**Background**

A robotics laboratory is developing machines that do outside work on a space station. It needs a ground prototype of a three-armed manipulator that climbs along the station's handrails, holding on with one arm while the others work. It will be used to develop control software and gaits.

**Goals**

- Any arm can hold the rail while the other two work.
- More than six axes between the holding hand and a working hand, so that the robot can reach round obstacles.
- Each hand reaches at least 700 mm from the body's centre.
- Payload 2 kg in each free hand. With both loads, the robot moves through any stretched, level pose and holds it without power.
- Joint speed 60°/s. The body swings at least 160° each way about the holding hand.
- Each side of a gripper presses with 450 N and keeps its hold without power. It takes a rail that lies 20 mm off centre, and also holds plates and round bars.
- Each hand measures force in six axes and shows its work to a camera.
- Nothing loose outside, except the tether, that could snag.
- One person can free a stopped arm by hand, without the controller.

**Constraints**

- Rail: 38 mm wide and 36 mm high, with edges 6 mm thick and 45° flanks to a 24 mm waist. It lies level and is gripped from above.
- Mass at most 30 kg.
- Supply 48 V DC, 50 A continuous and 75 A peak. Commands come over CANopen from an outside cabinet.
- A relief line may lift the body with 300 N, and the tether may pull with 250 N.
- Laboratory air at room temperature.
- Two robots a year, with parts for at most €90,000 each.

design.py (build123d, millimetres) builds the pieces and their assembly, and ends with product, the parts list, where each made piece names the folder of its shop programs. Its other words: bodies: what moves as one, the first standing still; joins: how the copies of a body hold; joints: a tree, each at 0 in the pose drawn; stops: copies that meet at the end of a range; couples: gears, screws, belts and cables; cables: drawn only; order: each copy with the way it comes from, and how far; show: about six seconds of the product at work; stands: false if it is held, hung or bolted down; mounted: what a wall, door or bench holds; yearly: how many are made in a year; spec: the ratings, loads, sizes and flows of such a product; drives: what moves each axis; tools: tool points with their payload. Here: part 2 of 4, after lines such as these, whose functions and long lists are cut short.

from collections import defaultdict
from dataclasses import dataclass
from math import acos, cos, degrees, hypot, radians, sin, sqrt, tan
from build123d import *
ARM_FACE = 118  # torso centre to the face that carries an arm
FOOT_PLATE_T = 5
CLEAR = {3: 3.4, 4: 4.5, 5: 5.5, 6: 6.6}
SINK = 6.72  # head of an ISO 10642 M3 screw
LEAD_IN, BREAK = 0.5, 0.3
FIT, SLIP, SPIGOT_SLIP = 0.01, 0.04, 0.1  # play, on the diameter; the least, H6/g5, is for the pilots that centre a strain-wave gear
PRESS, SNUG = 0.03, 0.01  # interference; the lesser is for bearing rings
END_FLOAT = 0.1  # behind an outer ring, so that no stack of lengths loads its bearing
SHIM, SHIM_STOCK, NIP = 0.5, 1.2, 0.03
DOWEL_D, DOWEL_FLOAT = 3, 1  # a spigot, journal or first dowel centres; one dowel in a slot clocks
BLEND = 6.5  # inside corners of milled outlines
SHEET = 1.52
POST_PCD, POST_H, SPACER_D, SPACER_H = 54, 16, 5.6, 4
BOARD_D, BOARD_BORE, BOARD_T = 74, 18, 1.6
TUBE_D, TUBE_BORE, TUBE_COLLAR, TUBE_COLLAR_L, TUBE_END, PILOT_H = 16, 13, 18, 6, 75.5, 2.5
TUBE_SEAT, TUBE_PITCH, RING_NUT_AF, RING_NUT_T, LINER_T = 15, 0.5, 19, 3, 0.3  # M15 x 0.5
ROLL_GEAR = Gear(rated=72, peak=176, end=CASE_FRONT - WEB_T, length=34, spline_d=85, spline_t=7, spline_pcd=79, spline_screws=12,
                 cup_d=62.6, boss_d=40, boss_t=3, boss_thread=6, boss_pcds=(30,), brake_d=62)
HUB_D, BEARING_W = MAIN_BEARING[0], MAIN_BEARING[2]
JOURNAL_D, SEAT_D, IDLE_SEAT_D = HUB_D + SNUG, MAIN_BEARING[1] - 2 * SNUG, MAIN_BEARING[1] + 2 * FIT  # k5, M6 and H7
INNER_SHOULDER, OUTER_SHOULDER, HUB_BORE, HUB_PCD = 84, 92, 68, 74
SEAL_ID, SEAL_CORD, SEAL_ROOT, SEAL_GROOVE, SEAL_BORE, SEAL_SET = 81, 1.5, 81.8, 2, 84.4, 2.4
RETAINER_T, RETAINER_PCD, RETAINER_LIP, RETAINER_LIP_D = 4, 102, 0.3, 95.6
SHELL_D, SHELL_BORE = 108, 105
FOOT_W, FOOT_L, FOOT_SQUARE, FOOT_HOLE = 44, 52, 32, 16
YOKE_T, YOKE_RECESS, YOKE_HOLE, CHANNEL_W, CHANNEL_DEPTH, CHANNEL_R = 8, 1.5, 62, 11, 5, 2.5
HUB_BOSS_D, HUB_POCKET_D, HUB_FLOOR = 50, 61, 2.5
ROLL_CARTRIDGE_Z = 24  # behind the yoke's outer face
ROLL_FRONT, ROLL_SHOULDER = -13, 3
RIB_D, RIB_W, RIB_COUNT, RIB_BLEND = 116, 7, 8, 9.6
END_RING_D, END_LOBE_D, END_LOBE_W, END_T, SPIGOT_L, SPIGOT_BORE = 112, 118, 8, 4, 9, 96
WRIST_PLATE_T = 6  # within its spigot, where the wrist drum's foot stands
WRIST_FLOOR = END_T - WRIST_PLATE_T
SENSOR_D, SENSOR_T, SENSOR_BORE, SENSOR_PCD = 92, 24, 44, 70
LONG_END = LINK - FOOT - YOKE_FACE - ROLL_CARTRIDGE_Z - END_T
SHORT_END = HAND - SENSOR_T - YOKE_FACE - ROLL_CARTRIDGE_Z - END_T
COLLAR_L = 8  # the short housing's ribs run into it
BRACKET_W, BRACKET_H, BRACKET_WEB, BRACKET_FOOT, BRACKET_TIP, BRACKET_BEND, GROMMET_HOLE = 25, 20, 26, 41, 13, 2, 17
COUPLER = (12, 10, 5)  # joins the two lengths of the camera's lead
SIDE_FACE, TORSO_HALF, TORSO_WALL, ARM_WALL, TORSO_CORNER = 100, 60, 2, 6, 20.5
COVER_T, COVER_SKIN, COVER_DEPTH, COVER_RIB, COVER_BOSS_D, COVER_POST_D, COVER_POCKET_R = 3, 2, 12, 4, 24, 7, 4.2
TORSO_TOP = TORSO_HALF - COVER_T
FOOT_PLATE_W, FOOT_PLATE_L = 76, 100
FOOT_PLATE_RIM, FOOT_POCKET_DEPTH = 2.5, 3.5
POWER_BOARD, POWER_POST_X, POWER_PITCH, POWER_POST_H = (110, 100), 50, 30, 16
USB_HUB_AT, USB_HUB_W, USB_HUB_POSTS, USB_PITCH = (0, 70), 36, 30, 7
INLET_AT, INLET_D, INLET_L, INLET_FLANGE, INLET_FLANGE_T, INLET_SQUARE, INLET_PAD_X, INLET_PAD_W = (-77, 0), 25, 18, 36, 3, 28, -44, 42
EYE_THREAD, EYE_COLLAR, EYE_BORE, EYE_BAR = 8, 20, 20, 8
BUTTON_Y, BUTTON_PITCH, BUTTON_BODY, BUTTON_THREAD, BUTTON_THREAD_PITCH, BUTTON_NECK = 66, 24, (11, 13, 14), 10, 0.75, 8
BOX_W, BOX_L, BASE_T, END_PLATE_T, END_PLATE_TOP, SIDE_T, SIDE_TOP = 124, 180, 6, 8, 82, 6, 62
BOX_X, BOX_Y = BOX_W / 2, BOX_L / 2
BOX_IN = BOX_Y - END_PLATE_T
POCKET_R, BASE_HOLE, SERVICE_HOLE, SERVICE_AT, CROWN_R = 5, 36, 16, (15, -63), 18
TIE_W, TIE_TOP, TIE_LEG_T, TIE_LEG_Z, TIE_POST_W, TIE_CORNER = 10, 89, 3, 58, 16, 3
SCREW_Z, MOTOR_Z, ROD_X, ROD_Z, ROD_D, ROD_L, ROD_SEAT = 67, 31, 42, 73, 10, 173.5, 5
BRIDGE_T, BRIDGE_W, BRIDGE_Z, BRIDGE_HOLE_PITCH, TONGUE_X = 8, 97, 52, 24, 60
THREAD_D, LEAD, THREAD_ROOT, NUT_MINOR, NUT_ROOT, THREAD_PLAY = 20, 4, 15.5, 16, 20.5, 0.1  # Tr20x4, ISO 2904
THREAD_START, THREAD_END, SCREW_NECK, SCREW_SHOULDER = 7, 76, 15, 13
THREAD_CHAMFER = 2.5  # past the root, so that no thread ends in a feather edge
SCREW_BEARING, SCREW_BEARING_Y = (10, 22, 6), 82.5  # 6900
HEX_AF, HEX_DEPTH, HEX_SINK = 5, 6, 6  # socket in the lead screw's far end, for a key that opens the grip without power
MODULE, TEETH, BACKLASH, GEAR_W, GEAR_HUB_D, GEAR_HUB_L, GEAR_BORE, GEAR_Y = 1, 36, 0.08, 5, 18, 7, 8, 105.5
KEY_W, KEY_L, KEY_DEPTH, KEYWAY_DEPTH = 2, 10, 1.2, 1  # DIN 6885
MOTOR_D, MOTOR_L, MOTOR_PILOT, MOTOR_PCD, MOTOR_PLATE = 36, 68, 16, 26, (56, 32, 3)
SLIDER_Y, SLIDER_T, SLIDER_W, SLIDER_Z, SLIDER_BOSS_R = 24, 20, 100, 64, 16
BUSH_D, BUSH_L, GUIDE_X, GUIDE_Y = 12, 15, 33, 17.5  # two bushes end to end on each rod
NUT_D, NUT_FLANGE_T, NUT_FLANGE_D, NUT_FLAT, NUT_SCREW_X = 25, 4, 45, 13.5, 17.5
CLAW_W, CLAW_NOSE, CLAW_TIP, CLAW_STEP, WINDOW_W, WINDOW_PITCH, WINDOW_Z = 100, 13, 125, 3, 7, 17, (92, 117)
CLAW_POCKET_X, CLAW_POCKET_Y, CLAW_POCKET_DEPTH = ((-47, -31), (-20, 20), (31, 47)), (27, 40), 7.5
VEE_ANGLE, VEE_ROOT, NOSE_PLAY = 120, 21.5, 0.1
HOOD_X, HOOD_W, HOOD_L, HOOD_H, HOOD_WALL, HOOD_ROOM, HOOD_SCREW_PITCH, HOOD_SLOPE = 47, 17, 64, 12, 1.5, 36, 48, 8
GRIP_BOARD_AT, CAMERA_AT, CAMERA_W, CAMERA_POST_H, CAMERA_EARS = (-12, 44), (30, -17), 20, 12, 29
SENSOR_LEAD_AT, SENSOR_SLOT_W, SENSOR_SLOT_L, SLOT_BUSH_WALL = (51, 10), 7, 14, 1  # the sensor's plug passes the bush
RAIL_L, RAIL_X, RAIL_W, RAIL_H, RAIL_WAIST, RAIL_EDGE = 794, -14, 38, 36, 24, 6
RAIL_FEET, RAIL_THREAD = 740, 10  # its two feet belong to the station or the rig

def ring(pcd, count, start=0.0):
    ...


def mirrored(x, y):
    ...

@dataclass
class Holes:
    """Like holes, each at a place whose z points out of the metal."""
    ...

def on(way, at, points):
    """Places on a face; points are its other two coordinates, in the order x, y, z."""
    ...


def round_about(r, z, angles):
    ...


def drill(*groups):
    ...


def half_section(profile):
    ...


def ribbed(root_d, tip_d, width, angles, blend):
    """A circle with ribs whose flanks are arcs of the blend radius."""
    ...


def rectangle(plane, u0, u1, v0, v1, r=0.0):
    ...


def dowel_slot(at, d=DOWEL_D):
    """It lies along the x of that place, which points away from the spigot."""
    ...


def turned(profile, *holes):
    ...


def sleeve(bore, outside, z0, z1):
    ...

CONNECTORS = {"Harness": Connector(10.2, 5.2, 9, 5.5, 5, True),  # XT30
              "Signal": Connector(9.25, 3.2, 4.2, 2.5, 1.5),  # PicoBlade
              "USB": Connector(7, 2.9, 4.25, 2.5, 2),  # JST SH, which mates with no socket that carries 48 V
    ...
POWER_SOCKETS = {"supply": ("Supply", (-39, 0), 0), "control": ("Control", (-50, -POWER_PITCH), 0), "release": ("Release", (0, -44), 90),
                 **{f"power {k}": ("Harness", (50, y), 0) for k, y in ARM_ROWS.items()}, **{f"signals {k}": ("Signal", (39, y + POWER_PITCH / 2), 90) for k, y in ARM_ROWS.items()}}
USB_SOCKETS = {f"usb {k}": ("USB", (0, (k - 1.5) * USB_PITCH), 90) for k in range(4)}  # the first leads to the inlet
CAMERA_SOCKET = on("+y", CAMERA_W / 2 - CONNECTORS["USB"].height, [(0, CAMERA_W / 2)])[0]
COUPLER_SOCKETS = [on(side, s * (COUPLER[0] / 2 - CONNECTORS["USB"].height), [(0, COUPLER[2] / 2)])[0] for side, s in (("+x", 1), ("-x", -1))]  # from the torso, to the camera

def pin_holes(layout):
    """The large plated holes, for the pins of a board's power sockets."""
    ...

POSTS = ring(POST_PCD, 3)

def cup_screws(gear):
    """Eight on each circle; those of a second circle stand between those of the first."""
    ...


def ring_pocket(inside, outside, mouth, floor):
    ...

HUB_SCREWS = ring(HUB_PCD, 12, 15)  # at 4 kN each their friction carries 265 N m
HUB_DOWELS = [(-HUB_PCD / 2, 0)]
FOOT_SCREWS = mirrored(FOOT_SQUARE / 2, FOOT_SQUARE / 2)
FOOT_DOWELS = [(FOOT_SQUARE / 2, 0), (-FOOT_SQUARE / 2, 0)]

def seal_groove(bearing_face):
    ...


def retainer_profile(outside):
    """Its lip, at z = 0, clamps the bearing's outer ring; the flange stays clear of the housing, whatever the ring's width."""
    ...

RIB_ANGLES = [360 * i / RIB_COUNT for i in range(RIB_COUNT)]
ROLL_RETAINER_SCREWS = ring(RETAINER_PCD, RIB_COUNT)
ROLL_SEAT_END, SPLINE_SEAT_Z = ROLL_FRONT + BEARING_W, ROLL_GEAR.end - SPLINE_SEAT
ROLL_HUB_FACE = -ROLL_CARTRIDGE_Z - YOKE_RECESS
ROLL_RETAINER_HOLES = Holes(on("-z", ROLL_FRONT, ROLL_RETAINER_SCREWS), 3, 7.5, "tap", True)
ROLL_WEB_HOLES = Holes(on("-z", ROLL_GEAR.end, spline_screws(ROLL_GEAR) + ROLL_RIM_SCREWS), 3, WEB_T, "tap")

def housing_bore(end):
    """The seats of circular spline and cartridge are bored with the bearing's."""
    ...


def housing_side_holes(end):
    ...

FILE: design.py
def roll_housing(end, collar=0):
    with BuildPart() as housing:
        extrude(Plane.XY.offset(ROLL_FRONT) * ribbed(SHELL_D, RIB_D, RIB_W, RIB_ANGLES, RIB_BLEND), end - ROLL_FRONT)
        if collar:
            extrude(Plane.XY.offset(ROLL_FRONT) * ribbed(END_RING_D, END_LOBE_D, END_LOBE_W, RIB_ANGLES, RIB_BLEND), collar)
        revolve(half_section(housing_bore(end)), Axis.Z, mode=Mode.SUBTRACT)
        drill(ROLL_WEB_HOLES, ROLL_RETAINER_HOLES, *housing_side_holes(end))
    return housing.part


def make_long_housing():
    return roll_housing(LONG_END)


def make_short_housing():
    return roll_housing(SHORT_END, COLLAR_L)


ROLL_HUB_WEB, ROLL_POCKET_D = ROLL_GEAR.face - 9, 74
ROLL_HUB = [(HUB_BORE, ROLL_HUB_FACE, LEAD_IN), (HUB_D - SLIP, ROLL_HUB_FACE, LEAD_IN), (HUB_D - SLIP, ROLL_FRONT - 1), (JOURNAL_D, ROLL_FRONT), (JOURNAL_D, ROLL_SEAT_END),
            (INNER_SHOULDER, ROLL_SEAT_END), (INNER_SHOULDER, ROLL_SEAT_END + 2.5, LEAD_IN), (ROLL_POCKET_D, ROLL_SEAT_END + 2.5, LEAD_IN), (ROLL_POCKET_D, ROLL_GEAR.face),
            (TUBE_COLLAR, ROLL_GEAR.face, BREAK), (TUBE_COLLAR, ROLL_HUB_WEB, LEAD_IN), (HUB_BORE, ROLL_HUB_WEB)]
ROLL_HUB_POCKET = (ROLL_GEAR.boss_d, HUB_BORE, ROLL_GEAR.face, ROLL_HUB_WEB + HUB_FLOOR)
ROLL_CUP_HOLES = Holes(on("+z", ROLL_GEAR.face, cup_screws(ROLL_GEAR)), ROLL_GEAR.boss_thread, ROLL_GEAR.face - ROLL_HUB_WEB, "tap")  # eight M6 carry 200 N m by friction
ROLL_HUB_HOLES = [Holes(on("-z", ROLL_HUB_FACE, HUB_SCREWS), 3, 7, "tap", True), Holes(on("-z", ROLL_HUB_FACE, HUB_DOWELS), DOWEL_D, 5, "ream", True)]


def make_roll_hub():
    with BuildPart() as hub:
        revolve(half_section(ROLL_HUB), Axis.Z)
        ring_pocket(*ROLL_HUB_POCKET)
        drill(ROLL_CUP_HOLES, *ROLL_HUB_HOLES)
    return hub.part


PRELOAD_FACE = SHIM - ROLL_CARTRIDGE_Z
PRELOAD_RING = [(HUB_D + SLIP, PRELOAD_FACE, BREAK), (INNER_SHOULDER, PRELOAD_FACE), *seal_groove(ROLL_FRONT), (INNER_SHOULDER, ROLL_FRONT, BREAK), (HUB_D + SLIP, ROLL_FRONT, BREAK)]


def make_preload_ring():
    """Clamps the inner ring of the crossed-roller bearing, whose preload is ground in; the shim stands proud by the nip, so the yoke clamps the stack before it seats on the hub."""
    return turned(PRELOAD_RING)


def end_ring(z):
    return Plane.XY.offset(z) * ribbed(END_RING_D, END_LOBE_D, END_LOBE_W, RIB_ANGLES, BLEND)


ROLL_RETAINER_SINKS = [Holes(on("-z", -RETAINER_T, ROLL_RETAINER_SCREWS), CLEAR[3], RETAINER_T, sink=SINK)]


def make_roll_retainer():
    with BuildPart() as retainer:
        revolve(half_section(retainer_profile(END_LOBE_D + 2)), Axis.Z)
        extrude(end_ring(-RETAINER_T), RETAINER_T, mode=Mode.INTERSECT)
        drill(*ROLL_RETAINER_SINKS)
    return retainer.part


def end_plate_profile(hole, floor):
    """z = 0 bears on the housing's end; floor is the z of the face within the spigot."""
    return [(hole, floor, LEAD_IN), (SPIGOT_BORE, floor), (SPIGOT_BORE, -SPIGOT_L, LEAD_IN), (SHELL_BORE - SPIGOT_SLIP, -SPIGOT_L, LEAD_IN), (SHELL_BORE - SPIGOT_SLIP, 0),
            (END_LOBE_D + 2, 0), (END_LOBE_D + 2, END_T), (hole, END_T, LEAD_IN)]


SPIGOT_HOLES = Holes(round_about(SHELL_BORE / 2, -SPIGOT_L / 2, RIB_ANGLES), 3, 5, "tap")
BRACKET_SCREWS = [(x, -(BRACKET_WEB + BRACKET_FOOT) / 2 - 2) for x in (-5, 5)]
SENSOR_SCREWS, SENSOR_DOWELS = ring(SENSOR_PCD, 4, 45), ring(SENSOR_PCD, 2, 90)
WRIST_PLATE_HOLES = [Holes(on("+z", END_T, FOOT_SCREWS), CLEAR[5], WRIST_PLATE_T), Holes(on("+z", END_T, FOOT_DOWELS), 4.02, WRIST_PLATE_T, "ream"),
                     Holes(on("+z", END_T, BRACKET_SCREWS), 3, WRIST_PLATE_T, "tap")]
SENSOR_PLATE_HOLES = [Holes(on("+z", END_T, SENSOR_SCREWS), CLEAR[5], END_T), Holes(on("+z", END_T, SENSOR_DOWELS[:1]), 4.02, END_T, "ream")]


def sensor_dowel_slot():
    """For the force sensor's second dowel, whatever its distance from the first"""
    return dowel_slot(Pos(*SENSOR_DOWELS[1]) * Rot(0, 0, 90), 4)


def end_plate(hole, holes, floor=0):
    with BuildPart() as plate:
        revolve(half_section(end_plate_profile(hole, floor)), Axis.Z)
        extrude(end_ring(-SPIGOT_L), SPIGOT_L + END_T, mode=Mode.INTERSECT)
        drill(SPIGOT_HOLES, *holes)
    return plate.part


def make_wrist_plate():
    return end_plate(FOOT_HOLE, WRIST_PLATE_HOLES, WRIST_FLOOR)


def make_sensor_plate():
    with BuildPart() as plate:
        add(end_plate(SENSOR_BORE, SENSOR_PLATE_HOLES))
        extrude(sensor_dowel_slot(), END_T, mode=Mode.SUBTRACT)
    return plate.part


def make_harness_bracket():
    """Holds the harness on the long link's axis; its foot lies on z = 0."""
    with BuildPart() as bracket:
        with BuildSketch(Plane.YZ) as side:
            Polygon((-BRACKET_FOOT, 0), (-BRACKET_FOOT, -SHEET), (-BRACKET_WEB - SHEET, -SHEET), (-BRACKET_WEB - SHEET, -BRACKET_H), (BRACKET_TIP, -BRACKET_H),
                    (BRACKET_TIP, SHEET - BRACKET_H), (-BRACKET_WEB, SHEET - BRACKET_H), (-BRACKET_WEB, 0), align=None)
            bends = side.vertices().filter_by_position(Axis.X, -BRACKET_WEB - 2, -BRACKET_WEB + 1).sort_by(Axis.Y)
            fillet([bends[1], bends[2]], BRACKET_BEND)
            bends = side.vertices().filter_by_position(Axis.X, -BRACKET_WEB - 2, -BRACKET_WEB + 1).sort_by(Axis.Y)
            fillet([bends[0], bends[-1]], BRACKET_BEND + SHEET)
        extrude(amount=BRACKET_W / 2, both=True)
        drill(Holes(on("+z", 0, BRACKET_SCREWS), CLEAR[3], SHEET), Holes(on("-z", -BRACKET_H, [(0, 0)]), GROMMET_HOLE, SHEET))
    return bracket.part


def make_grommet():
    rim = GROMMET_HOLE + 4
    return turned([(TUBE_BORE, -1.5, BREAK), (rim, -1.5, 1), (rim, 0), (GROMMET_HOLE, 0), (GROMMET_HOLE, SHEET), (rim, SHEET), (rim, SHEET + 1.5, 1), (TUBE_BORE, SHEET + 1.5, BREAK)])


def make_cable_bush(hole, bore, length):
    flange, outside = hole + 2.5, hole - SPIGOT_SLIP
    return turned([(bore, -1.5, BREAK), (flange, -1.5), (flange, 0), (outside, 0), (outside, length, BREAK), (bore, length, BREAK)])


def make_harness_liner():
    outside = TUBE_BORE - SPIGOT_SLIP
    return sleeve(outside - 2 * LINER_T, outside, ROLL_HUB_WEB, TUBE_END + 0.5)


# ================================================================ torso
def hexagon(arm_face, side_face):
    half = (2 * side_face - arm_face) / sqrt(3)
    return [(arm_face * cos(radians(a)) - y * sin(radians(a)), arm_face * sin(radians(a)) + y * cos(radians(a))) for a in (0, 120, 240) for y in (-half, half)]


TORSO_COVER_SCREWS = [(p.X, p.Y) for a in (0, 120, 240) for y in (-43, 43) for p in [Vector(ARM_FACE - 3.5, y).rotate(Axis.Z, a)]]
TORSO_RIM_HOLES = Holes(on("+z", TORSO_TOP, TORSO_COVER_SCREWS), 3, 8.5, "tap", True)


def arm_face_holes(angle):
    at = lambda points: [Rot(0, 0, angle) * p for p in on("+x", ARM_FACE, points)]
    return [Holes(at(FOOT_SCREWS), CLEAR[5], ARM_WALL), Holes(at(FOOT_DOWELS), 4.02, ARM_WALL, "ream"), Holes(at([(0, 0)]), FOOT_HOLE, ARM_WALL)]


def torso_room(z, inset=0.0):  # open to the rear
    with BuildSketch(Plane.XY.offset(z)) as room:
        Polygon(*hexagon(ARM_FACE - ARM_WALL - inset, SIDE_FACE - TORSO_WALL - inset), align=None)
        fillet(room.vertices(), TORSO_CORNER - inset)
    return room.sketch


def make_torso():
    with BuildPart() as torso:
        with BuildSketch(Plane.XY.offset(-TORSO_HALF)):
            Polygon(*hexagon(ARM_FACE, SIDE_FACE), align=None)
        extrude(amount=TORSO_HALF + TORSO_TOP)
        extrude(torso_room(TORSO_WALL - TORSO_HALF), 2 * TORSO_HALF, mode=Mode.SUBTRACT)
        drill(TORSO_RIM_HOLES, *[h for a in (0, 120, 240) for h in arm_face_holes(a)])
    return torso.part


POWER_SCREWS = mirrored(POWER_POST_X, POWER_PITCH / 2) + mirrored(POWER_POST_X, 1.5 * POWER_PITCH)
USB_HUB_SCREWS = mirrored(USB_HUB_POSTS / 2, USB_HUB_POSTS / 2)
COVER_POSTS = POWER_SCREWS + [(USB_HUB_AT[0] + x, y - USB_HUB_AT[1]) for x, y in USB_HUB_SCREWS]  # the boards hang face down
INLET_SCREWS = [(INLET_AT[0] + x, INLET_AT[1] + y) for x, y in mirrored(INLET_SQUARE / 2, INLET_SQUARE / 2)]
BUTTONS, CONSENT_AT = [(i * BUTTON_PITCH, BUTTON_Y) for i in (-1, 0, 1)], (0, BUTTON_Y + BUTTON_PITCH)
COVER_RIBS_Z, COVER_POSTS_Z = COVER_T - COVER_DEPTH, COVER_T - POWER_POST_H
COVER_POST_HOLES = Holes(on("-z", COVER_POSTS_Z, COVER_POSTS), 3, 6, "tap", True)
COVER_INLET_BORE = Holes(on("+z", COVER_T, [INLET_AT]), INLET_D + 2 * SPIGOT_SLIP, COVER_DEPTH, sink=INLET_D + 2 * (SPIGOT_SLIP + LEAD_IN))
COVER_HOLES = [Holes(on("+z", COVER_T, TORSO_COVER_SCREWS), CLEAR[3], COVER_T), Holes(on("+z", COVER_T, INLET_SCREWS), 3, 8, "tap", True),
               Holes(on("+z", COVER_T, [(0, 0)]), EYE_THREAD, COVER_DEPTH, "tap"), Holes(on("+z", COVER_T, [*BUTTONS, CONSENT_AT]), BUTTON_THREAD + 0.2, COVER_SKIN)]


def cover_pockets():
    """Six, between the rim, the ribs, the eye's boss and the inlet's pad."""
    inside = torso_room(0, COVER_RIB)
    with BuildSketch(Plane.XY.offset(COVER_RIBS_Z)) as pockets:
        add(inside)
        for angle in (0, 60, 120):
            Rectangle(2 * ARM_FACE, COVER_RIB, rotation=angle, mode=Mode.SUBTRACT)
        Circle(COVER_BOSS_D / 2, mode=Mode.SUBTRACT)
        with Locations((INLET_PAD_X, 0)):
            Rectangle(ARM_FACE, INLET_PAD_W, align=(Align.MAX, Align.CENTER), mode=Mode.SUBTRACT)
        fillet([v for v in pockets.vertices() if min(v.distance_to(smooth) for smooth in inside.vertices()) > SLIP], COVER_POCKET_R)
    return pockets.sketch


def make_torso_cover():
    """A ribbed plate whose rim is a spigot in the torso. It takes the pull of tether and weight-relief line, and carries the boards on posts"""
    with BuildPart() as cover:
        with BuildSketch():
            Polygon(*hexagon(ARM_FACE, SIDE_FACE), align=None)
        extrude(amount=COVER_T)
        extrude(torso_room(0, SPIGOT_SLIP), COVER_RIBS_Z)
        chamfer(cover.edges().group_by(Axis.Z)[0], LEAD_IN)
        extrude(cover_pockets(), COVER_DEPTH - COVER_SKIN, mode=Mode.SUBTRACT)
        with BuildSketch(Plane.XY.offset(COVER_POSTS_Z)):
            with Locations(*COVER_POSTS):
                Circle(COVER_POST_D / 2)
        extrude(amount=POWER_POST_H - COVER_SKIN)
        drill(COVER_POST_HOLES, COVER_INLET_BORE, *COVER_HOLES)
    return cover.part


FOOT_PLATE_HOLES = [Holes(on("+z", FOOT_PLATE_T, FOOT_SCREWS), CLEAR[5], FOOT_PLATE_T), Holes(on("+z", FOOT_PLATE_T, FOOT_DOWELS), 4.02, FOOT_PLATE_T, "ream"),
                    Holes(on("+z", FOOT_PLATE_T, [(0, 0)]), FOOT_HOLE, FOOT_PLATE_T)]


def foot_pocket():
    """Round the pad that the drum stands on, toward the torso"""
    with BuildSketch() as pocket:
        RectangleRounded(FOOT_PLATE_W - 2 * FOOT_PLATE_RIM, FOOT_PLATE_L - 2 * FOOT_PLATE_RIM, POCKET_R)
        RectangleRounded(FOOT_W + 2 * FOOT_PLATE_RIM, FOOT_L + 2 * FOOT_PLATE_RIM, FOOT_PLATE_RIM, mode=Mode.SUBTRACT)
    return pocket.sketch


def make_foot_plate():
    with BuildPart() as plate:
        with BuildSketch():
            RectangleRounded(FOOT_PLATE_W, FOOT_PLATE_L, 2)
        extrude(amount=FOOT_PLATE_T)
        extrude(foot_pocket(), FOOT_POCKET_DEPTH, mode=Mode.SUBTRACT)
        drill(*FOOT_PLATE_HOLES)
    return plate.part


def make_power_board():
    with BuildPart() as board:
        with BuildSketch():
            Rectangle(*POWER_BOARD)
        extrude(amount=BOARD_T)
        drill(Holes(on("+z", BOARD_T, POWER_SCREWS), 3.2, BOARD_T), *pin_holes(POWER_SOCKETS))
    return board.part


def make_usb_hub():
    socket = make_socket("USB")
    with BuildPart() as hub:
        with BuildSketch():
            RectangleRounded(USB_HUB_W, USB_HUB_W, 3)
        extrude(amount=BOARD_T)
        with Locations(*[CONNECTORS[kind].on_board(at, angle) for kind, at, angle in USB_SOCKETS.values()]):
            add(socket)
        drill(Holes(on("+z", BOARD_T, USB_HUB_SCREWS), 3.2, BOARD_T))
    return hub.part


def make_inlet():
    """Four screws in its square flange keep it from turning"""
    with BuildPart() as inlet:
        revolve(half_section([(0, -INLET_L), (INLET_D, -INLET_L, LEAD_IN), (INLET_D, 0), (27, 0), (27, 18, LEAD_IN), (24, 18), (24, 5), (0, 5)]), Axis.Z)
        with BuildSketch():
            RectangleRounded(INLET_FLANGE, INLET_FLANGE, 3)
        extrude(amount=INLET_FLANGE_T)
        drill(Holes(on("+z", INLET_FLANGE_T, mirrored(INLET_SQUARE / 2, INLET_SQUARE / 2)), CLEAR[3], INLET_FLANGE_T))
    return inlet.part


def make_tether_eye():
    """The tether's cable grip is shackled to it, with a slack loop to the inlet; on the ground it takes the weight-relief line too"""
    with BuildPart() as eye:
        revolve(half_section([(0, -COVER_DEPTH), (EYE_THREAD, -COVER_DEPTH, 0.8), (EYE_THREAD, 0), (EYE_COLLAR, 0), (EYE_COLLAR, 6, 2), (0, 6)]), Axis.Z)
        with Locations((0, 0, EYE_BORE / 2 + EYE_BAR + 1)):
            Torus((EYE_BORE + EYE_BAR) / 2, EYE_BAR / 2, rotation=(90, 0, 0))
    return eye.part


def make_release_button():
    """Its plunger lies sunk in the neck, so that only a fingertip works it"""
    with BuildPart() as button:
        Box(*BUTTON_BODY, align=(Align.CENTER, Align.CENTER, Align.MAX))
        revolve(half_section([(0, 0), (BUTTON_THREAD, 0), (BUTTON_THREAD, BUTTON_NECK, LEAD_IN), (8, BUTTON_NECK), (8, BUTTON_NECK - BREAK), (0, BUTTON_NECK - BREAK)]), Axis.Z)
    return button.part


# ================================================================ gripper
SIDE_X, END_Y = BOX_X - SIDE_T / 2, BOX_Y - END_PLATE_T / 2
SIDE_SCREW_Y, END_SCREW_X, CORNER_SCREW_Z, TIE_SCREW_Z = (-66, -36, 0, 36, 66), (-50, -25, 0, 25, 50), (12, 34), (66, 76)
BASE_SIDE_SCREWS = [(s * SIDE_X, y) for s in (1, -1) for y in SIDE_SCREW_Y]
BASE_END_SCREWS = [(x, s * END_Y) for s in (1, -1) for x in END_SCREW_X]
CORNER_SCREWS = [(s * SIDE_X, z) for s in (1, -1) for z in CORNER_SCREW_Z]
TIE_X = BOX_X - TIE_W / 2
TIE_SCREWS = [(s * TIE_X, z) for s in (1, -1) for z in TIE_SCREW_Z]
HOOD_SCREWS = [(HOOD_X + 5, s * HOOD_SCREW_PITCH / 2) for s in (1, -1)]
CAMERA_SCREWS = [(CAMERA_AT[0], CAMERA_AT[1] + s * CAMERA_EARS / 2) for s in (1, -1)]
CAMERA = Pos(*CAMERA_AT, BASE_T + CAMERA_POST_H)
GRIP_BOARD = Pos(*GRIP_BOARD_AT, BASE_T + POST_H) * Rot(0, 0, 90)
GRIP_POSTS = [(p.X, p.Y) for x, y in POSTS for p in [(GRIP_BOARD * Pos(x, y)).position]]
BASE_POCKET_DEPTH = 4.5

BASE_HOLES = [Holes(on("+z", BASE_T, BASE_SIDE_SCREWS + BASE_END_SCREWS), CLEAR[3], BASE_T), Holes(on("+z", BASE_T, SENSOR_SCREWS), CLEAR[5], BASE_T),
              Holes(on("+z", BASE_T, SENSOR_DOWELS[:1]), 4.02, BASE_T, "ream"), Holes(on("+z", BASE_T, GRIP_POSTS + CAMERA_SCREWS + HOOD_SCREWS), 3, BASE_T, "tap")]


def sensor_slot(grow=0.0):
    with BuildSketch() as slot:
        SlotOverall(SENSOR_SLOT_L + 2 * grow, SENSOR_SLOT_W + 2 * grow, rotation=90)
    return slot.sketch


def make_sensor_lead_bush():
    with BuildPart() as bush:
        extrude(sensor_slot(-SPIGOT_SLIP / 2), BASE_T)
        extrude(sensor_slot(SLOT_BUSH_WALL), -1.5)
        extrude(sensor_slot(-SLOT_BUSH_WALL), BASE_T, both=True, mode=Mode.SUBTRACT)
        chamfer(bush.edges().group_by(Axis.Z)[0] + bush.edges().group_by(Axis.Z)[-1], BREAK)
    return bush.part


def make_gripper_base():
    with BuildPart() as base:
        with BuildSketch():
            Rectangle(BOX_W, BOX_L)
            Circle(BASE_HOLE / 2, mode=Mode.SUBTRACT)
            with Locations(SERVICE_AT):
                Circle(SERVICE_HOLE / 2, mode=Mode.SUBTRACT)
        extrude(amount=BASE_T)
        extrude(Pos(*SENSOR_LEAD_AT) * sensor_slot(), BASE_T, mode=Mode.SUBTRACT)
        extrude(sensor_dowel_slot(), BASE_T, mode=Mode.SUBTRACT)
        for sx, sy in mirrored(1, 1):
            extrude(rectangle(Plane.XY.offset(BASE_T), GRIP_BOARD_AT[0] + sx * 5, sx * (BOX_X - 10), sy * 46, sy * (BOX_IN - 3), POCKET_R), -BASE_POCKET_DEPTH, mode=Mode.SUBTRACT)
        drill(*BASE_HOLES)
    return base.part


SIDE_POCKET_DEPTH = 4.5
SIDE_PLATE_HOLES = [Holes(on("-z", BASE_T, [(SIDE_X, y) for y in SIDE_SCREW_Y]), 3, 7.5, "tap", True),
                    *[Holes(on(way, s * BOX_IN, [(SIDE_X, z) for z in CORNER_SCREW_Z]), 3, 9.5, "tap", True) for way, s in (("+y", 1), ("-y", -1))]]


def bridge_notch():
    half = (BRIDGE_T + SPIGOT_SLIP) / 2
    return rectangle(Plane.YZ.offset(BOX_X - SIDE_T), -half, half, BRIDGE_Z - CHANNEL_R, SIDE_TOP + 2 * CHANNEL_R, CHANNEL_R)


def make_side_plate():
    with BuildPart() as plate:
        inside = Plane.YZ.offset(BOX_X - SIDE_T)
        extrude(rectangle(inside, -BOX_IN, BOX_IN, BASE_T, SIDE_TOP), SIDE_T)
        for side in (1, -1):
            extrude(rectangle(inside, side * (TIE_POST_W / 2 + 1), side * (BOX_IN - 15), BASE_T + 12, SIDE_TOP - 4, POCKET_R), SIDE_POCKET_DEPTH, mode=Mode.SUBTRACT)
        extrude(bridge_notch(), SIDE_POCKET_DEPTH, mode=Mode.SUBTRACT)
        drill(*SIDE_PLATE_HOLES)
    return plate.part


END_POCKET_DEPTH = 6.5
SCREW_SEAT_END = SCREW_BEARING_Y + SCREW_BEARING[2] + END_FLOAT
MOTOR_PLATE_SCREWS = [(x, MOTOR_Z + z) for x, z in mirrored(MOTOR_PLATE[0] / 2 - 4.5, MOTOR_PLATE[1] / 2 - 5)]
MOTOR_SCREWS = [(x, MOTOR_Z + z) for x, z in ring(MOTOR_PCD, 4, 45)]
END_PLATE_HOLES = [Holes(on("-y", BOX_IN, CORNER_SCREWS), CLEAR[3], END_PLATE_T), Holes(on("-y", BOX_IN, TIE_SCREWS), 3, END_PLATE_T, "tap"),
                   Holes(on("-y", BOX_IN, [(0, SCREW_Z)]), SCREW_BEARING[1] - 4, END_PLATE_T)]
END_PLATE_SEATS = [Holes(on("-y", BOX_IN, [(0, SCREW_Z)]), SCREW_BEARING[1] - SNUG, SCREW_SEAT_END - BOX_IN, sink=SCREW_BEARING[1] + 2 * BREAK),
                   Holes(on("-y", BOX_IN, [(ROD_X, ROD_Z), (-ROD_X, ROD_Z)]), ROD_D + 0.02, ROD_SEAT, sink=ROD_D + 2 * BREAK)]
END_PLATE_EDGE_HOLES = Holes(on("-z", BASE_T, [(x, END_Y) for x in END_SCREW_X]), 3, 8.5, "tap", True)
MOTOR_BORE = Holes(on("-y", BOX_IN, [(0, MOTOR_Z)]), MOTOR_D + SLIP, END_PLATE_T)
MOTOR_MOUNT_HOLES = Holes(on("-y", BOX_IN, MOTOR_PLATE_SCREWS), 3, END_PLATE_T, "tap")


def box_end(motor):
    """Drawn at the box's +y end; the one with the motor is turned round to the other."""
    with BuildPart() as plate:
        inside = Plane.XZ.offset(-BOX_IN)
        with BuildSketch(inside) as outline:
            with Locations((0, BASE_T)):
                Rectangle(BOX_W, END_PLATE_TOP - BASE_T, align=(Align.CENTER, Align.MIN))
            with Locations((0, SCREW_Z)):
                Circle(CROWN_R)
            fillet(outline.vertices().filter_by_position(Axis.X, -CROWN_R, CROWN_R), BLEND)
        extrude(amount=-END_PLATE_T)
        for side in (1, -1):
            extrude(rectangle(inside, side * 28, side * (BOX_X - 9), BASE_T + 12, ROD_Z - 9, POCKET_R), -END_POCKET_DEPTH, mode=Mode.SUBTRACT)
        if motor:
            drill(MOTOR_BORE, MOTOR_MOUNT_HOLES)
        else:
            extrude(rectangle(inside, -25, 25, BASE_T + 12, SCREW_Z - 17, POCKET_R), -END_POCKET_DEPTH, mode=Mode.SUBTRACT)
        drill(*END_PLATE_HOLES, *END_PLATE_SEATS, END_PLATE_EDGE_HOLES)
    return plate.part


def make_gear_end_plate():
    return box_end(True)


def make_far_end_plate():
    return box_end(False)


MOTOR_PLATE_OUT = -BOX_Y - MOTOR_PLATE[2]
MOTOR_PILOT_BORE = Holes(on("-y", MOTOR_PLATE_OUT, [(0, MOTOR_Z)]), MOTOR_PILOT + SLIP, MOTOR_PLATE[2])
MOTOR_PLATE_HOLES = [Holes(on("-y", MOTOR_PLATE_OUT, MOTOR_SCREWS + MOTOR_PLATE_SCREWS), CLEAR[3], MOTOR_PLATE[2], sink=SINK)]


def make_motor_plate():
    width, height, thickness = MOTOR_PLATE
    with BuildPart() as plate:
        extrude(rectangle(Plane.XZ.offset(BOX_Y), -width / 2, width / 2, MOTOR_Z - height / 2, MOTOR_Z + height / 2, 1), thickness)
        drill(MOTOR_PILOT_BORE, *MOTOR_PLATE_HOLES)
    return plate.part


TIE_END = BOX_Y + TIE_LEG_T
TIE_RELIEFS = Holes(on("+x", BOX_X, [(s * (BOX_Y - 1.2), END_PLATE_TOP - 1.2) for s in (1, -1)]), 3.5, TIE_W)  # clear the end plates' corners
TIE_BAR_HOLES = [Holes(on(way, s * TIE_END, [(TIE_X, z) for z in TIE_SCREW_Z]), CLEAR[3], TIE_LEG_T, sink=SINK) for way, s in (("+y", 1), ("-y", -1))]


def make_tie_bar():
    """The rail is drawn against its top; the post hands that force to the side plate."""
    with BuildPart() as bar:
        with BuildSketch(Plane.YZ.offset(BOX_X - TIE_W)) as side:
            half = [(TIE_POST_W / 2, SIDE_TOP), (TIE_POST_W / 2, END_PLATE_TOP), (BOX_Y, END_PLATE_TOP), (BOX_Y, TIE_LEG_Z), (TIE_END, TIE_LEG_Z), (TIE_END, TIE_TOP)]
            Polygon(*half, *[(-y, z) for y, z in reversed(half)], align=None)
            fillet(side.vertices().filter_by(lambda v: abs(v.X) < TIE_POST_W and abs(v.Y - END_PLATE_TOP) < 0.1), 3.5)
            fillet(side.vertices().group_by(Axis.Y)[-1], TIE_CORNER)
        extrude(amount=TIE_W)
        drill(TIE_RELIEFS, *TIE_BAR_HOLES)
    return bar.part


BRIDGE_HOLES = [Holes(on("+y", BRIDGE_T / 2, [(i * BRIDGE_HOLE_PITCH, SCREW_Z) for i in (-1, 0, 1)]), THREAD_D + 1, BRIDGE_T),
                Holes(on("+y", BRIDGE_T / 2, [(ROD_X, ROD_Z), (-ROD_X, ROD_Z)]), ROD_D + 0.02, BRIDGE_T, "ream", sink=ROD_D + 2 * LEAD_IN)]


def make_rod_bridge():
    """Props both guide rods between the claws; its tongues hand the claws' pull straight to the tie bars' posts, so the screw isn't bent"""
    with BuildPart() as bridge:
        with BuildSketch(Plane.XZ) as face:
            half = [(TONGUE_X, BRIDGE_Z), (TONGUE_X, SIDE_TOP), (BRIDGE_W / 2, SIDE_TOP), (BRIDGE_W / 2, END_PLATE_TOP)]
            Polygon(*half, *[(-x, z) for x, z in reversed(half)], align=None)
            fillet(face.vertices().filter_by_position(Axis.X, 1 - TONGUE_X, TONGUE_X - 1), 3.3)
        extrude(amount=BRIDGE_T / 2, both=True)
        drill(*BRIDGE_HOLES)
    return bridge.part


FLANK_R = (THREAD_D - LEAD / 2) / 2


def groove_half(r, root_d):
    """Half the width, at that radius, of the groove in the screw or in the nut."""
    return (LEAD / 2 + THREAD_PLAY) / 2 + (r - FLANK_R) * tan(radians(15)) * (1 if root_d < THREAD_D else -1)


def thread_turn(root_d, left):
    """One turn of the trapezoidal groove, from its root to just beyond the crest."""
    root, mouth = root_d / 2, FLANK_R + (1.3 if root_d < THREAD_D else -1.3)
    section = Face(Wire.make_polygon([(r, 0, side * groove_half(r, root_d)) for r, side in ((root, -1), (mouth, -1), (mouth, 1), (root, 1))]))
    return Solid.sweep(section, Wire([Edge.make_helix(LEAD, LEAD, FLANK_R, lefthand=left)]), is_frenet=True)


GEAR_SEAT_Y = GEAR_Y - GEAR_W - GEAR_HUB_L
SCREW_JOURNAL = SCREW_BEARING[0] + SNUG / 2  # k5
LEAD_SCREW = [(0, -GEAR_Y), (GEAR_BORE - 0.02, -GEAR_Y, BREAK), (GEAR_BORE - 0.02, -GEAR_SEAT_Y), (SCREW_JOURNAL, -GEAR_SEAT_Y, BREAK), (SCREW_JOURNAL, -SCREW_BEARING_Y),
              (SCREW_SHOULDER, -SCREW_BEARING_Y), (SCREW_SHOULDER, -THREAD_END), (THREAD_D, -THREAD_END, THREAD_CHAMFER), (THREAD_D, -THREAD_START - THREAD_CHAMFER), (SCREW_NECK, -THREAD_START),
              (SCREW_NECK, THREAD_START), (THREAD_D, THREAD_START + THREAD_CHAMFER), (THREAD_D, THREAD_END, THREAD_CHAMFER), (SCREW_SHOULDER, THREAD_END), (SCREW_SHOULDER, SCREW_BEARING_Y),
              (SCREW_JOURNAL, SCREW_BEARING_Y), (SCREW_JOURNAL, BOX_Y, LEAD_IN), (0, BOX_Y)]
KEY_Y, KEY_FLOOR = (GEAR_Y + GEAR_SEAT_Y) / 2, GEAR_BORE / 2 - KEY_DEPTH
HEX_PILOT = Holes(on("+z", BOX_Y, [(0, 0)]), HEX_AF + 0.1, HEX_DEPTH + 2, blind=True, sink=HEX_SINK)  # with room for the broach's chips


def key_seat(z):
    with BuildSketch(Plane.YZ.offset(KEY_FLOOR)) as seat:
        with Locations((0, z)):
            SlotOverall(KEY_L + SPIGOT_SLIP, KEY_W, rotation=90)
    return seat.sketch


def make_lead_screw():
    """Right-hand thread toward +z, left-hand toward the gear; the lead angle of 4 degrees locks."""
    with BuildPart() as screw:
        revolve(half_section(LEAD_SCREW), Axis.Z)
        for left in (False, True):
            groove = thread_turn(THREAD_ROOT, left)
            for z in range(LEAD, THREAD_END + LEAD, LEAD):
                with Locations((0, 0, -z - LEAD if left else z)):
                    add(groove, mode=Mode.SUBTRACT)
        extrude(key_seat(-KEY_Y), KEY_W, mode=Mode.SUBTRACT)
        drill(HEX_PILOT)
        with BuildSketch(Plane.XY.offset(BOX_Y)):
            RegularPolygon(HEX_AF / 2, 6, major_radius=False)
        extrude(amount=-HEX_DEPTH, mode=Mode.SUBTRACT)
    return screw.part


NUT_L = SLIDER_T + NUT_FLANGE_T
NUT = [(NUT_MINOR, 0, THREAD_CHAMFER), (NUT_D - SLIP, 0, LEAD_IN), (NUT_D - SLIP, SLIDER_T), (NUT_FLANGE_D, SLIDER_T), (NUT_FLANGE_D, NUT_L), (NUT_MINOR, NUT_L, THREAD_CHAMFER)]
NUT_SCREWS = [(NUT_SCREW_X, 0), (-NUT_SCREW_X, 0)]
NUT_HOLES = [Holes(on("+z", NUT_L, NUT_SCREWS), CLEAR[3], NUT_FLANGE_T, sink=SINK)]


def claw_nut(left):
    with BuildPart() as nut:
        revolve(half_section(NUT), Axis.Z)
        groove = thread_turn(NUT_ROOT, left)
        for turn in range(-1, NUT_L // LEAD + 1):
            with Locations((0, 0, (turn - 0.5) * LEAD)):
                add(groove, mode=Mode.SUBTRACT)
        with Locations((0, 0, NUT_L - LEAD / 2)):
            add(Pos(0, 0, LEAD) * groove, mode=Mode.SUBTRACT)
        for side in (1, -1):
            extrude(rectangle(Plane.XY, -30, 30, side * NUT_FLAT, side * 30), NUT_L, mode=Mode.SUBTRACT)
        drill(*NUT_HOLES)
    return nut.part


def make_right_nut():
    return claw_nut(False)


def make_left_nut():
    return claw_nut(True)


SLIDER_OUT, GUIDE_OUT = SLIDER_Y + SLIDER_T, GUIDE_Y + 2 * BUSH_L
CLAW_SCREWS = [(s * 1.5 * WINDOW_PITCH, y) for s in (1, -1) for y in (SLIDER_Y + 5, SLIDER_OUT - 6.5)]
SLIDER_BORES = [Holes(on("+y", SLIDER_OUT, [(0, SCREW_Z)]), NUT_D, SLIDER_T, sink=NUT_D + 2 * LEAD_IN),
                Holes(on("+y", GUIDE_OUT, [(ROD_X, ROD_Z), (-ROD_X, ROD_Z)]), BUSH_D, 2 * BUSH_L, "ream", sink=BUSH_D + 2 * BREAK)]
SLIDER_NUT_HOLES = Holes(on("+y", SLIDER_OUT, [(x, SCREW_Z) for x, _ in NUT_SCREWS]), 3, 7.5, "tap", True)
SLIDER_CLAW_HOLES = Holes(on("+z", END_PLATE_TOP, CLAW_SCREWS), CLEAR[4], END_PLATE_TOP - SLIDER_Z)


def make_slider():
    with BuildPart() as slider:
        with BuildSketch(Plane.XZ.offset(-GUIDE_Y)) as face:
            with Locations((0, SCREW_Z)):
                Circle(SLIDER_BOSS_R)
            with Locations((0, SLIDER_Z)):
                Rectangle(SLIDER_W, 2 * SLIDER_BOSS_R, align=(Align.CENTER, Align.MIN))
            with Locations((0, END_PLATE_TOP)):
                Rectangle(SLIDER_W, 2 * SLIDER_BOSS_R, align=(Align.CENTER, Align.MIN), mode=Mode.SUBTRACT)
            fillet(face.vertices().filter_by(lambda v: abs(v.X) < SLIDER_BOSS_R and abs(v.Y - SLIDER_Z) < 0.1), 4.2)
        extrude(amount=-2 * BUSH_L)
        for span in ((GUIDE_Y, SLIDER_Y), (SLIDER_OUT, GUIDE_OUT)):
            extrude(rectangle(Plane.XY, -GUIDE_X, GUIDE_X, *span), END_PLATE_TOP, mode=Mode.SUBTRACT)
        drill(*SLIDER_BORES, SLIDER_NUT_HOLES, SLIDER_CLAW_HOLES)
    return slider.part


RAIL_FLANK = RAIL_W / 2 + TIE_TOP + RAIL_EDGE  # y + z along the 45 degree flank that the claw bears on
FAR_FLANK = TIE_TOP + RAIL_H - RAIL_EDGE - RAIL_W / 2 - NOSE_PLAY  # z - y along the nose's other flank, which stops the hand rocking
CLAW_IN, CLAW_LIP_X = SLIDER_Y - CLAW_STEP, GUIDE_X - 0.5
CLAW_HOLES = Holes(on("-z", END_PLATE_TOP, CLAW_SCREWS), 4, 8.5, "tap", True)


def claw_windows():
    with BuildSketch(Plane.XZ) as windows:
        with Locations((0, sum(WINDOW_Z) / 2)), GridLocations(WINDOW_PITCH, 0, 5, 1):
            SlotOverall(WINDOW_Z[1] - WINDOW_Z[0], WINDOW_W, rotation=90)
    return windows.sketch


def claw_pockets():
    """In its sole, beside the screws"""
    return Sketch([face for span in CLAW_POCKET_X for face in rectangle(Plane.XY.offset(END_PLATE_TOP), *span, *CLAW_POCKET_Y, 3.5).faces()])


def claw_vee():
    """In the middle of the nose, for a round bar that stands along the gripper."""
    half = VEE_ROOT / 2 * tan(radians(VEE_ANGLE / 2))
    with BuildSketch(Plane.XY.offset(CLAW_TIP)) as vee:
        Polygon((-half, 0), (half, 0), (half, VEE_ROOT / 2), (0, VEE_ROOT), (-half, VEE_ROOT / 2), align=None)
        fillet(vee.vertices().sort_by(Axis.Y)[-1], BLEND)
    return vee.sketch


def make_claw():
    with BuildPart() as claw:
        with BuildSketch(Plane.YZ) as side:
            Polygon((SLIDER_OUT, END_PLATE_TOP), (SLIDER_OUT, END_PLATE_TOP + 4), (26, CLAW_TIP), (CLAW_IN, CLAW_TIP), (CLAW_IN, FAR_FLANK + CLAW_IN), (CLAW_NOSE, FAR_FLANK + CLAW_NOSE),
                    (CLAW_NOSE, RAIL_FLANK - CLAW_NOSE), (CLAW_IN, RAIL_FLANK - CLAW_IN), (CLAW_IN, END_PLATE_TOP - CLAW_STEP),
                    (SLIDER_Y, END_PLATE_TOP - CLAW_STEP), (SLIDER_Y, END_PLATE_TOP), align=None)
            fillet(side.vertices().filter_by(lambda v: abs(v.X - CLAW_IN) < 0.1 and TIE_TOP < v.Y < CLAW_TIP - 1), BLEND)
        extrude(amount=CLAW_W / 2, both=True)
        extrude(claw_windows(), -SLIDER_OUT, mode=Mode.SUBTRACT)
        extrude(claw_vee(), TIE_TOP - CLAW_TIP, mode=Mode.SUBTRACT)
        extrude(claw_pockets(), CLAW_POCKET_DEPTH, mode=Mode.SUBTRACT)
        for end in (1, -1):  # the lip lies between the slider's guides
            extrude(rectangle(Plane.XY.offset(END_PLATE_TOP), end * CLAW_LIP_X, end * CLAW_W, 0, SLIDER_OUT), -CLAW_STEP, mode=Mode.SUBTRACT)
        drill(CLAW_HOLES)
    return claw.part


GEAR_L = GEAR_W + GEAR_HUB_L
GEAR_BLANK = [(GEAR_BORE, 0, BREAK), (MODULE * (TEETH + 2), 0), (MODULE * (TEETH + 2), GEAR_W), (GEAR_HUB_D, GEAR_W), (GEAR_HUB_D, GEAR_L, BREAK), (GEAR_BORE, GEAR_L, BREAK)]
GEAR_SET_Z = GEAR_W + GEAR_HUB_L / 2
GEAR_SET_HOLE = Holes(round_about(GEAR_HUB_D / 2, GEAR_SET_Z, [-90]), 4, 6.5, "tap")


def make_spur_gear():
    pitch_r = MODULE * TEETH / 2
    base_r, root_r, tip_r = pitch_r * cos(radians(20)), pitch_r - 1.25 * MODULE, pitch_r + MODULE
    involute = lambda r: degrees(tan(acos(base_r / r)) - acos(base_r / r)) if r > base_r else 0
    half = lambda r: 90 / TEETH - degrees(BACKLASH / 2 / pitch_r) + involute(pitch_r) - involute(r)
    at = lambda r, a: (r * cos(radians(a)), r * sin(radians(a)))
    with BuildPart() as gear:
        revolve(half_section(GEAR_BLANK), Axis.Z)
        with BuildSketch() as gap:
            with BuildLine():
                radii = (root_r, pitch_r, tip_r + 0.1)
                near = ThreePointArc(*[at(r, half(r)) for r in radii])
                far = ThreePointArc(*[at(r, 360 / TEETH - half(r)) for r in radii])
                Line(near @ 0, far @ 0)
                Line(near @ 1, far @ 1)
            make_face()
        extrude(Sketch([Rot(0, 0, 360 * i / TEETH) * gap.face() for i in range(TEETH)]), GEAR_W, dir=(0, 0, 1), mode=Mode.SUBTRACT)
        extrude(rectangle(Plane.XY, 0, GEAR_BORE / 2 + KEYWAY_DEPTH, -KEY_W / 2, KEY_W / 2), GEAR_L, mode=Mode.SUBTRACT)
        drill(GEAR_SET_HOLE)
    return gear.part


HOOD_HOLES = [Holes(on("-z", -HOOD_H, HOOD_SCREWS), CLEAR[3], HOOD_H, counterbore=(6, 4))]


def make_lead_hood():
    """Covers the force sensor's lead where it enters the base."""
    with BuildPart() as hood:
        extrude(rectangle(Plane.XY, HOOD_X, HOOD_X + HOOD_W, -HOOD_L / 2, HOOD_L / 2), -HOOD_H)
        chamfer(hood.edges().filter_by(Axis.X).group_by(Axis.Z)[0], HOOD_SLOPE)
        extrude(rectangle(Plane.XY, HOOD_X - 5, HOOD_X + HOOD_W - HOOD_WALL, -HOOD_ROOM / 2, HOOD_ROOM / 2, 3.5), HOOD_WALL - HOOD_H, mode=Mode.SUBTRACT)
        drill(*HOOD_HOLES)
    return hood.part


SENSOR_THREAD = 10.5


def make_force_sensor():
    faces = (("+z", 0), ("-z", -SENSOR_T))
    return turned([(SENSOR_BORE, -SENSOR_T), (SENSOR_D, -SENSOR_T, LEAD_IN), (SENSOR_D, 0, LEAD_IN), (SENSOR_BORE, 0)],
                  *[Holes(on(*face, SENSOR_SCREWS), 5, SENSOR_THREAD) for face in faces], *[Holes(on(*face, SENSOR_DOWELS), 4, 6) for face in faces])


def make_camera():  # looks out between the claws
    with BuildPart() as camera:
        with BuildSketch():
            SlotOverall(CAMERA_EARS + 7, 8, rotation=90)
        extrude(amount=2)
        Box(CAMERA_W, CAMERA_W, CAMERA_W, align=(Align.CENTER, Align.CENTER, Align.MIN))
        usb_mouth(CAMERA_SOCKET)
        revolve(half_section([(0, CAMERA_W), (14, CAMERA_W), (14, 34, LEAD_IN), (10, 34), (0, 33)]), Axis.Z)
        drill(Holes(on("+z", 2, ring(CAMERA_EARS, 2, 90)), CLEAR[3], 2))
    return camera.part


def make_gear_motor():
    """Its face is z = 0, its shaft points to +z."""
    return turned([(0, -MOTOR_L), (MOTOR_D - 4, -MOTOR_L, 1), (MOTOR_D - 4, -30), (MOTOR_D, -30, LEAD_IN), (MOTOR_D, 0, LEAD_IN), (MOTOR_PILOT, 0), (MOTOR_PILOT, 2, BREAK),
                   (GEAR_BORE + 0.1, 2), (GEAR_BORE + 0.1, -12), (0, -12)], Holes(on("+z", 0, ring(MOTOR_PCD, 4, 45)), 3, 7))


def make_gear_motor_shaft():
    end, seat = GEAR_Y - BOX_Y, GEAR_SEAT_Y - BOX_Y
    with BuildPart() as shaft:
        revolve(half_section([(0, -11.9), (GEAR_BORE, -11.9), (GEAR_BORE, 2.2), (10, 2.2), (10, seat), (GEAR_BORE - 0.02, seat), (GEAR_BORE - 0.02, end, BREAK), (0, end)]), Axis.Z)
        extrude(key_seat(KEY_Y - BOX_Y), KEY_W, mode=Mode.SUBTRACT)
    return shaft.part


def rail_section():
    """Its corners, each with its radius."""
    side = [(RAIL_W / 2, -RAIL_H / 2, 2), (RAIL_W / 2, RAIL_EDGE - RAIL_H / 2, 2), (RAIL_WAIST / 2, RAIL_EDGE + (RAIL_W - RAIL_WAIST - RAIL_H) / 2, 4)]
    side += [(y, -z, r) for y, z, r in reversed(side)]
    return side + [(-y, -z, r) for y, z, r in side]


RAIL_HOLES = Holes(on("-z", -RAIL_H / 2, ring(RAIL_FEET, 2)), RAIL_THREAD, 20, "tap", True)


def make_handrail():
    with BuildPart() as rail:
        with BuildSketch(Plane.YZ) as section:
            Polygon(*[corner[:2] for corner in rail_section()], align=None)
            for y, z, r in rail_section():
                fillet(section.vertices().sort_by_distance((y, z))[0], r)
        extrude(amount=RAIL_L / 2, both=True)
        drill(RAIL_HOLES)
    return rail.part


# ================================================================ standard parts
def make_screw(standard, d, length):
    shank = [(0, -length), (d, -length, 0.1 * d)]
    head, key = {("ISO4762", 3): ([(3, 0), (5.5, 0), (5.5, 3, 0.25), (0, 3)], 2.5), ("ISO4762", 4): ([(4, 0), (7, 0), (7, 4, BREAK), (0, 4)], 3),
                 ("ISO4762", 5): ([(5, 0), (8.5, 0), (8.5, 5, 0.4), (0, 5)], 4), ("ISO4762", 6): ([(6, 0), (10, 0), (10, 6, LEAD_IN), (0, 6)], 5),
                 ("ISO10642", 3): ([(3, (3 - SINK) / 2), (SINK, 0), (0, 0)], 2),
                 ("ISO7380", 3): ([(3, 0), (5.7, 0), (5.7, 0.25), (4.8, 0.9), (2.6, 1.65), (0, 1.65)], 2),
                 ("ISO7380", 4): ([(4, 0), (7.6, 0), (7.6, 0.33), (6.4, 1.2), (3.3, 2.2), (0, 2.2)], 2.5), ("ISO4026", 4): ([(4, 0), (0, 0)], 2)}[standard, d]
    with BuildPart() as screw:
        revolve(half_section(shank + head), Axis.Z)
        with BuildSketch(Plane.XY.offset(head[-1][1])):
            RegularPolygon(key / 2, 6, major_radius=False)
        extrude(amount=-0.4 * d, mode=Mode.SUBTRACT)
    return screw.part


def make_pin(d, length):
    return turned([(0, 0), (d, 0, 0.4), (d, length, 0.4), (0, length)])


def make_thin_nut(thread_d, across, height):
    with BuildPart() as nut:
        with BuildSketch():
            RegularPolygon(across / 2, 6, major_radius=False)
            Circle(thread_d / 2, mode=Mode.SUBTRACT)
        extrude(amount=height)
    return nut.part


def make_key():
    with BuildPart() as key:
        with BuildSketch(Plane.YZ.offset(KEY_FLOOR)):
            SlotOverall(KEY_L, KEY_W, rotation=90)
        extrude(amount=KEY_W)
    return key.part


def race_d(bearing):
    return bearing[0] + (bearing[1] - bearing[0]) / 3


def ball_row(bearing, d, play=0.0):
    """The balls or rollers, drawn as one ring with the outer race, and their groove in the inner one"""
    middle, half = bearing[2] / 2, bearing[2] / 6 + play
    return [(d, middle - half), (d - bearing[2] / 6, middle - half), (d - bearing[2] / 6, middle + half), (d, middle + half)]


def make_inner_ring(bearing):
    bore, _, width = bearing
    land = race_d(bearing) - 0.2
    return turned([(bore, 0, BREAK), (land, 0), *ball_row(bearing, land, SLIP / 2), (land, width), (bore, width, BREAK)])


def make_outer_ring(bearing):
    bore, outside, width = bearing
    lip, seal = race_d(bearing) + 0.2, outside - (outside - bore) / 3
    return turned([(lip, 0.3), (seal, 0.3), (seal, 0), (outside, 0, BREAK), (outside, width, BREAK), (seal, width), (seal, width - 0.3), (lip, width - 0.3), *ball_row(bearing, lip)[::-1]])


def make_seal():
    with BuildPart() as seal:
        Torus((SEAL_ID + SEAL_CORD) / 2, SEAL_CORD / 2)
    return seal.part


def make_standoff(height, stud):
    with BuildPart() as standoff:
        with BuildSketch():
            RegularPolygon(2.5, 6, major_radius=False, rotation=30)
        extrude(amount=height)
        Cylinder(1.5, stud, align=(Align.CENTER, Align.CENTER, Align.MAX))
        drill(Holes(on("+z", height, [(0, 0)]), 3, 7))
    return standoff.part


def plug_nose(c):
    """One corner is cut off, as the key."""
    wall, key = c.width / 6, c.width / 4
    x, y = c.length / 2 - wall, c.width / 2 - wall
    with BuildSketch(Plane.XY.offset(c.height)) as nose:
        Polygon((-x, -y), (x, -y), (x, y - key), (x - key, y), (-x, y), align=None)
    return nose.sketch


def make_socket(kind):
    c = CONNECTORS[kind]
    with BuildPart() as socket:
        Box(c.length, c.width, c.height, align=(Align.CENTER, Align.CENTER, Align.MIN))
        extrude(plug_nose(c), -c.nose, mode=Mode.SUBTRACT)
    return socket.part


def usb_mouth(seat):
    extrude(seat * plug_nose(CONNECTORS["USB"]), -CONNECTORS["USB"].nose, mode=Mode.SUBTRACT)


def make_usb_coupler():
    with BuildPart() as coupler:
        Box(*COUPLER, align=(Align.CENTER, Align.CENTER, Align.MIN))
        for seat in COUPLER_SOCKETS:
            usb_mouth(seat)
    return coupler.part


def make_plug(kind):
    c = CONNECTORS[kind]
    with BuildPart() as plug:
        extrude(plug_nose(c), -c.nose)
        extrude(rectangle(Plane.XY.offset(c.height), -c.length / 2, c.length / 2, -c.width / 2, c.width / 2, c.width / 4), c.grip)
    return plug.part


# ================================================================ placing: every copy, its body, its joins and its step
places, bodies = defaultdict(list), defaultdict(list)
joins, joints, couples, drives, stops, tools, cables = [], [], [], [], [], [], []
UP, DOWN = (0, 0, 1), (0, 0, -1)
FLIP = Rot(180, 0, 0)
ALONG_Y = Rot(-90, 0, 0)  # a piece's z along +y
PITCH_FRAME = Location(Plane((0, 0, 0), x_dir=(0, 0, 1), z_dir=(0, 1, 0)))  # a pitch module in its arm's coordinates


def point(frame, p=(0, 0, 0)):
    return [round(v, 4) for v in (frame * Pos(*p)).position]


def way(frame, d):
    return [round(v, 6) for v in (frame * Pos(*d)).position - frame.position]


def place(piece, body, at):
    places[piece].append(at)
    bodies[body].append(f"{piece}-{len(places[piece])}")
    return bodies[body][-1]


def place_all(piece, body, frame, spots):
    return [place(piece, body, frame * spot) for spot in spots]


def put(copies, frame=None, side=UP, travel=30):
    step = {"put": [copies] if isinstance(copies, str) else list(copies)}
    return {**step, "from": way(frame, side), "travel": travel} if frame else step


def group(name, steps, frame, side, travel, **more):
    return [{"group": name, "steps": steps}, {**put("@" + name, frame, side, travel), **more}]


def screws(piece, body, frame, spots):
    """Screws on one face, and the step that drives them."""
    # Cap screws are class 12.9, the others 10.9. Their threadlocker, which also seals the hubs' through holes, is no listed join
    return put(place_all(piece, body, frame, spots), frame * spots[0], UP, 30)


def dowels(piece, body, frame, spots, depth, host):
    step = screws(piece, body, frame, [spot * Pos(0, 0, -depth) for spot in spots])
    joins.extend([pin, host, "press"] for pin in step["put"])
    return step


def bearing(name, inner_body, outer_body, at, *seats):
    """Pressed on its shaft, and into its housing if that is named too."""
    pair = [place(f"{name} inner ring", inner_body, at), place(f"{name} outer ring", outer_body, at)]
    joins.extend([race, seat, "press"] for race, seat in zip(pair, seats))
    return pair


def hinge(name, parent, child, frame, axis=UP, **more):
    joints.append({"name": name, "type": "hinge", "on": parent, "moves": child, "at": point(frame), "axis": way(frame, axis), **more})


def axis_joint(name, inner, outer, frame, angle, limit, anchored):
    """On the anchoring arm the chain runs from the gripper back to the torso."""
    span = [-limit - angle, limit - angle]
    hinge(name, outer, inner, frame, DOWN, range=span) if anchored else hinge(name, inner, outer, frame, range=span)


def circuit_board(piece, body, frame, layout):
    """A board with its sockets. Gives its steps, and the sockets by their use."""
    board = place(piece, body, frame)
    sockets = {use: place(f"{kind} socket", body, frame * CONNECTORS[kind].on_board(at, angle)) for use, (kind, at, angle) in layout.items()}
    joins.extend([socket, board, "solder"] for socket in sockets.values())
    return [put(board), put(sockets.values(), frame)], sockets


def plug_in(body, frame, layout, sockets, *uses, gap=None):
    """gap: where the plugs come down between the pieces that stand over the board."""
    steps = []
    for use in uses:
        kind, at, angle = layout[use]
        c = CONNECTORS[kind]
        seat, stroke = c.on_board(at, angle), c.nose + 0.1
        plug = place(f"{kind} plug", body, frame * seat)
        joins.append([plug, sockets[use], "press"])  # a friction lock or a latch
        free = (seat * Pos(0, 0, c.height + stroke)).position
        moves = [(0, 0, 8), (gap[0] - free.X, gap[1] - free.Y, 0), (0, 0, CLAW_TIP)] if gap else [(0, 0, 8)]
        steps.append({**put(plug), "path": [way(frame * seat, (0, 0, stroke)), *[way(frame, move) for move in moves]]})
    return steps


def usb_plug(body, seat, host):
    plug = place("USB plug", body, seat)
    joins.append([plug, host, "press"])  # a friction lock
    return {**put(plug), "path": [way(seat, (0, 0, CONNECTORS["USB"].nose + 4))]}
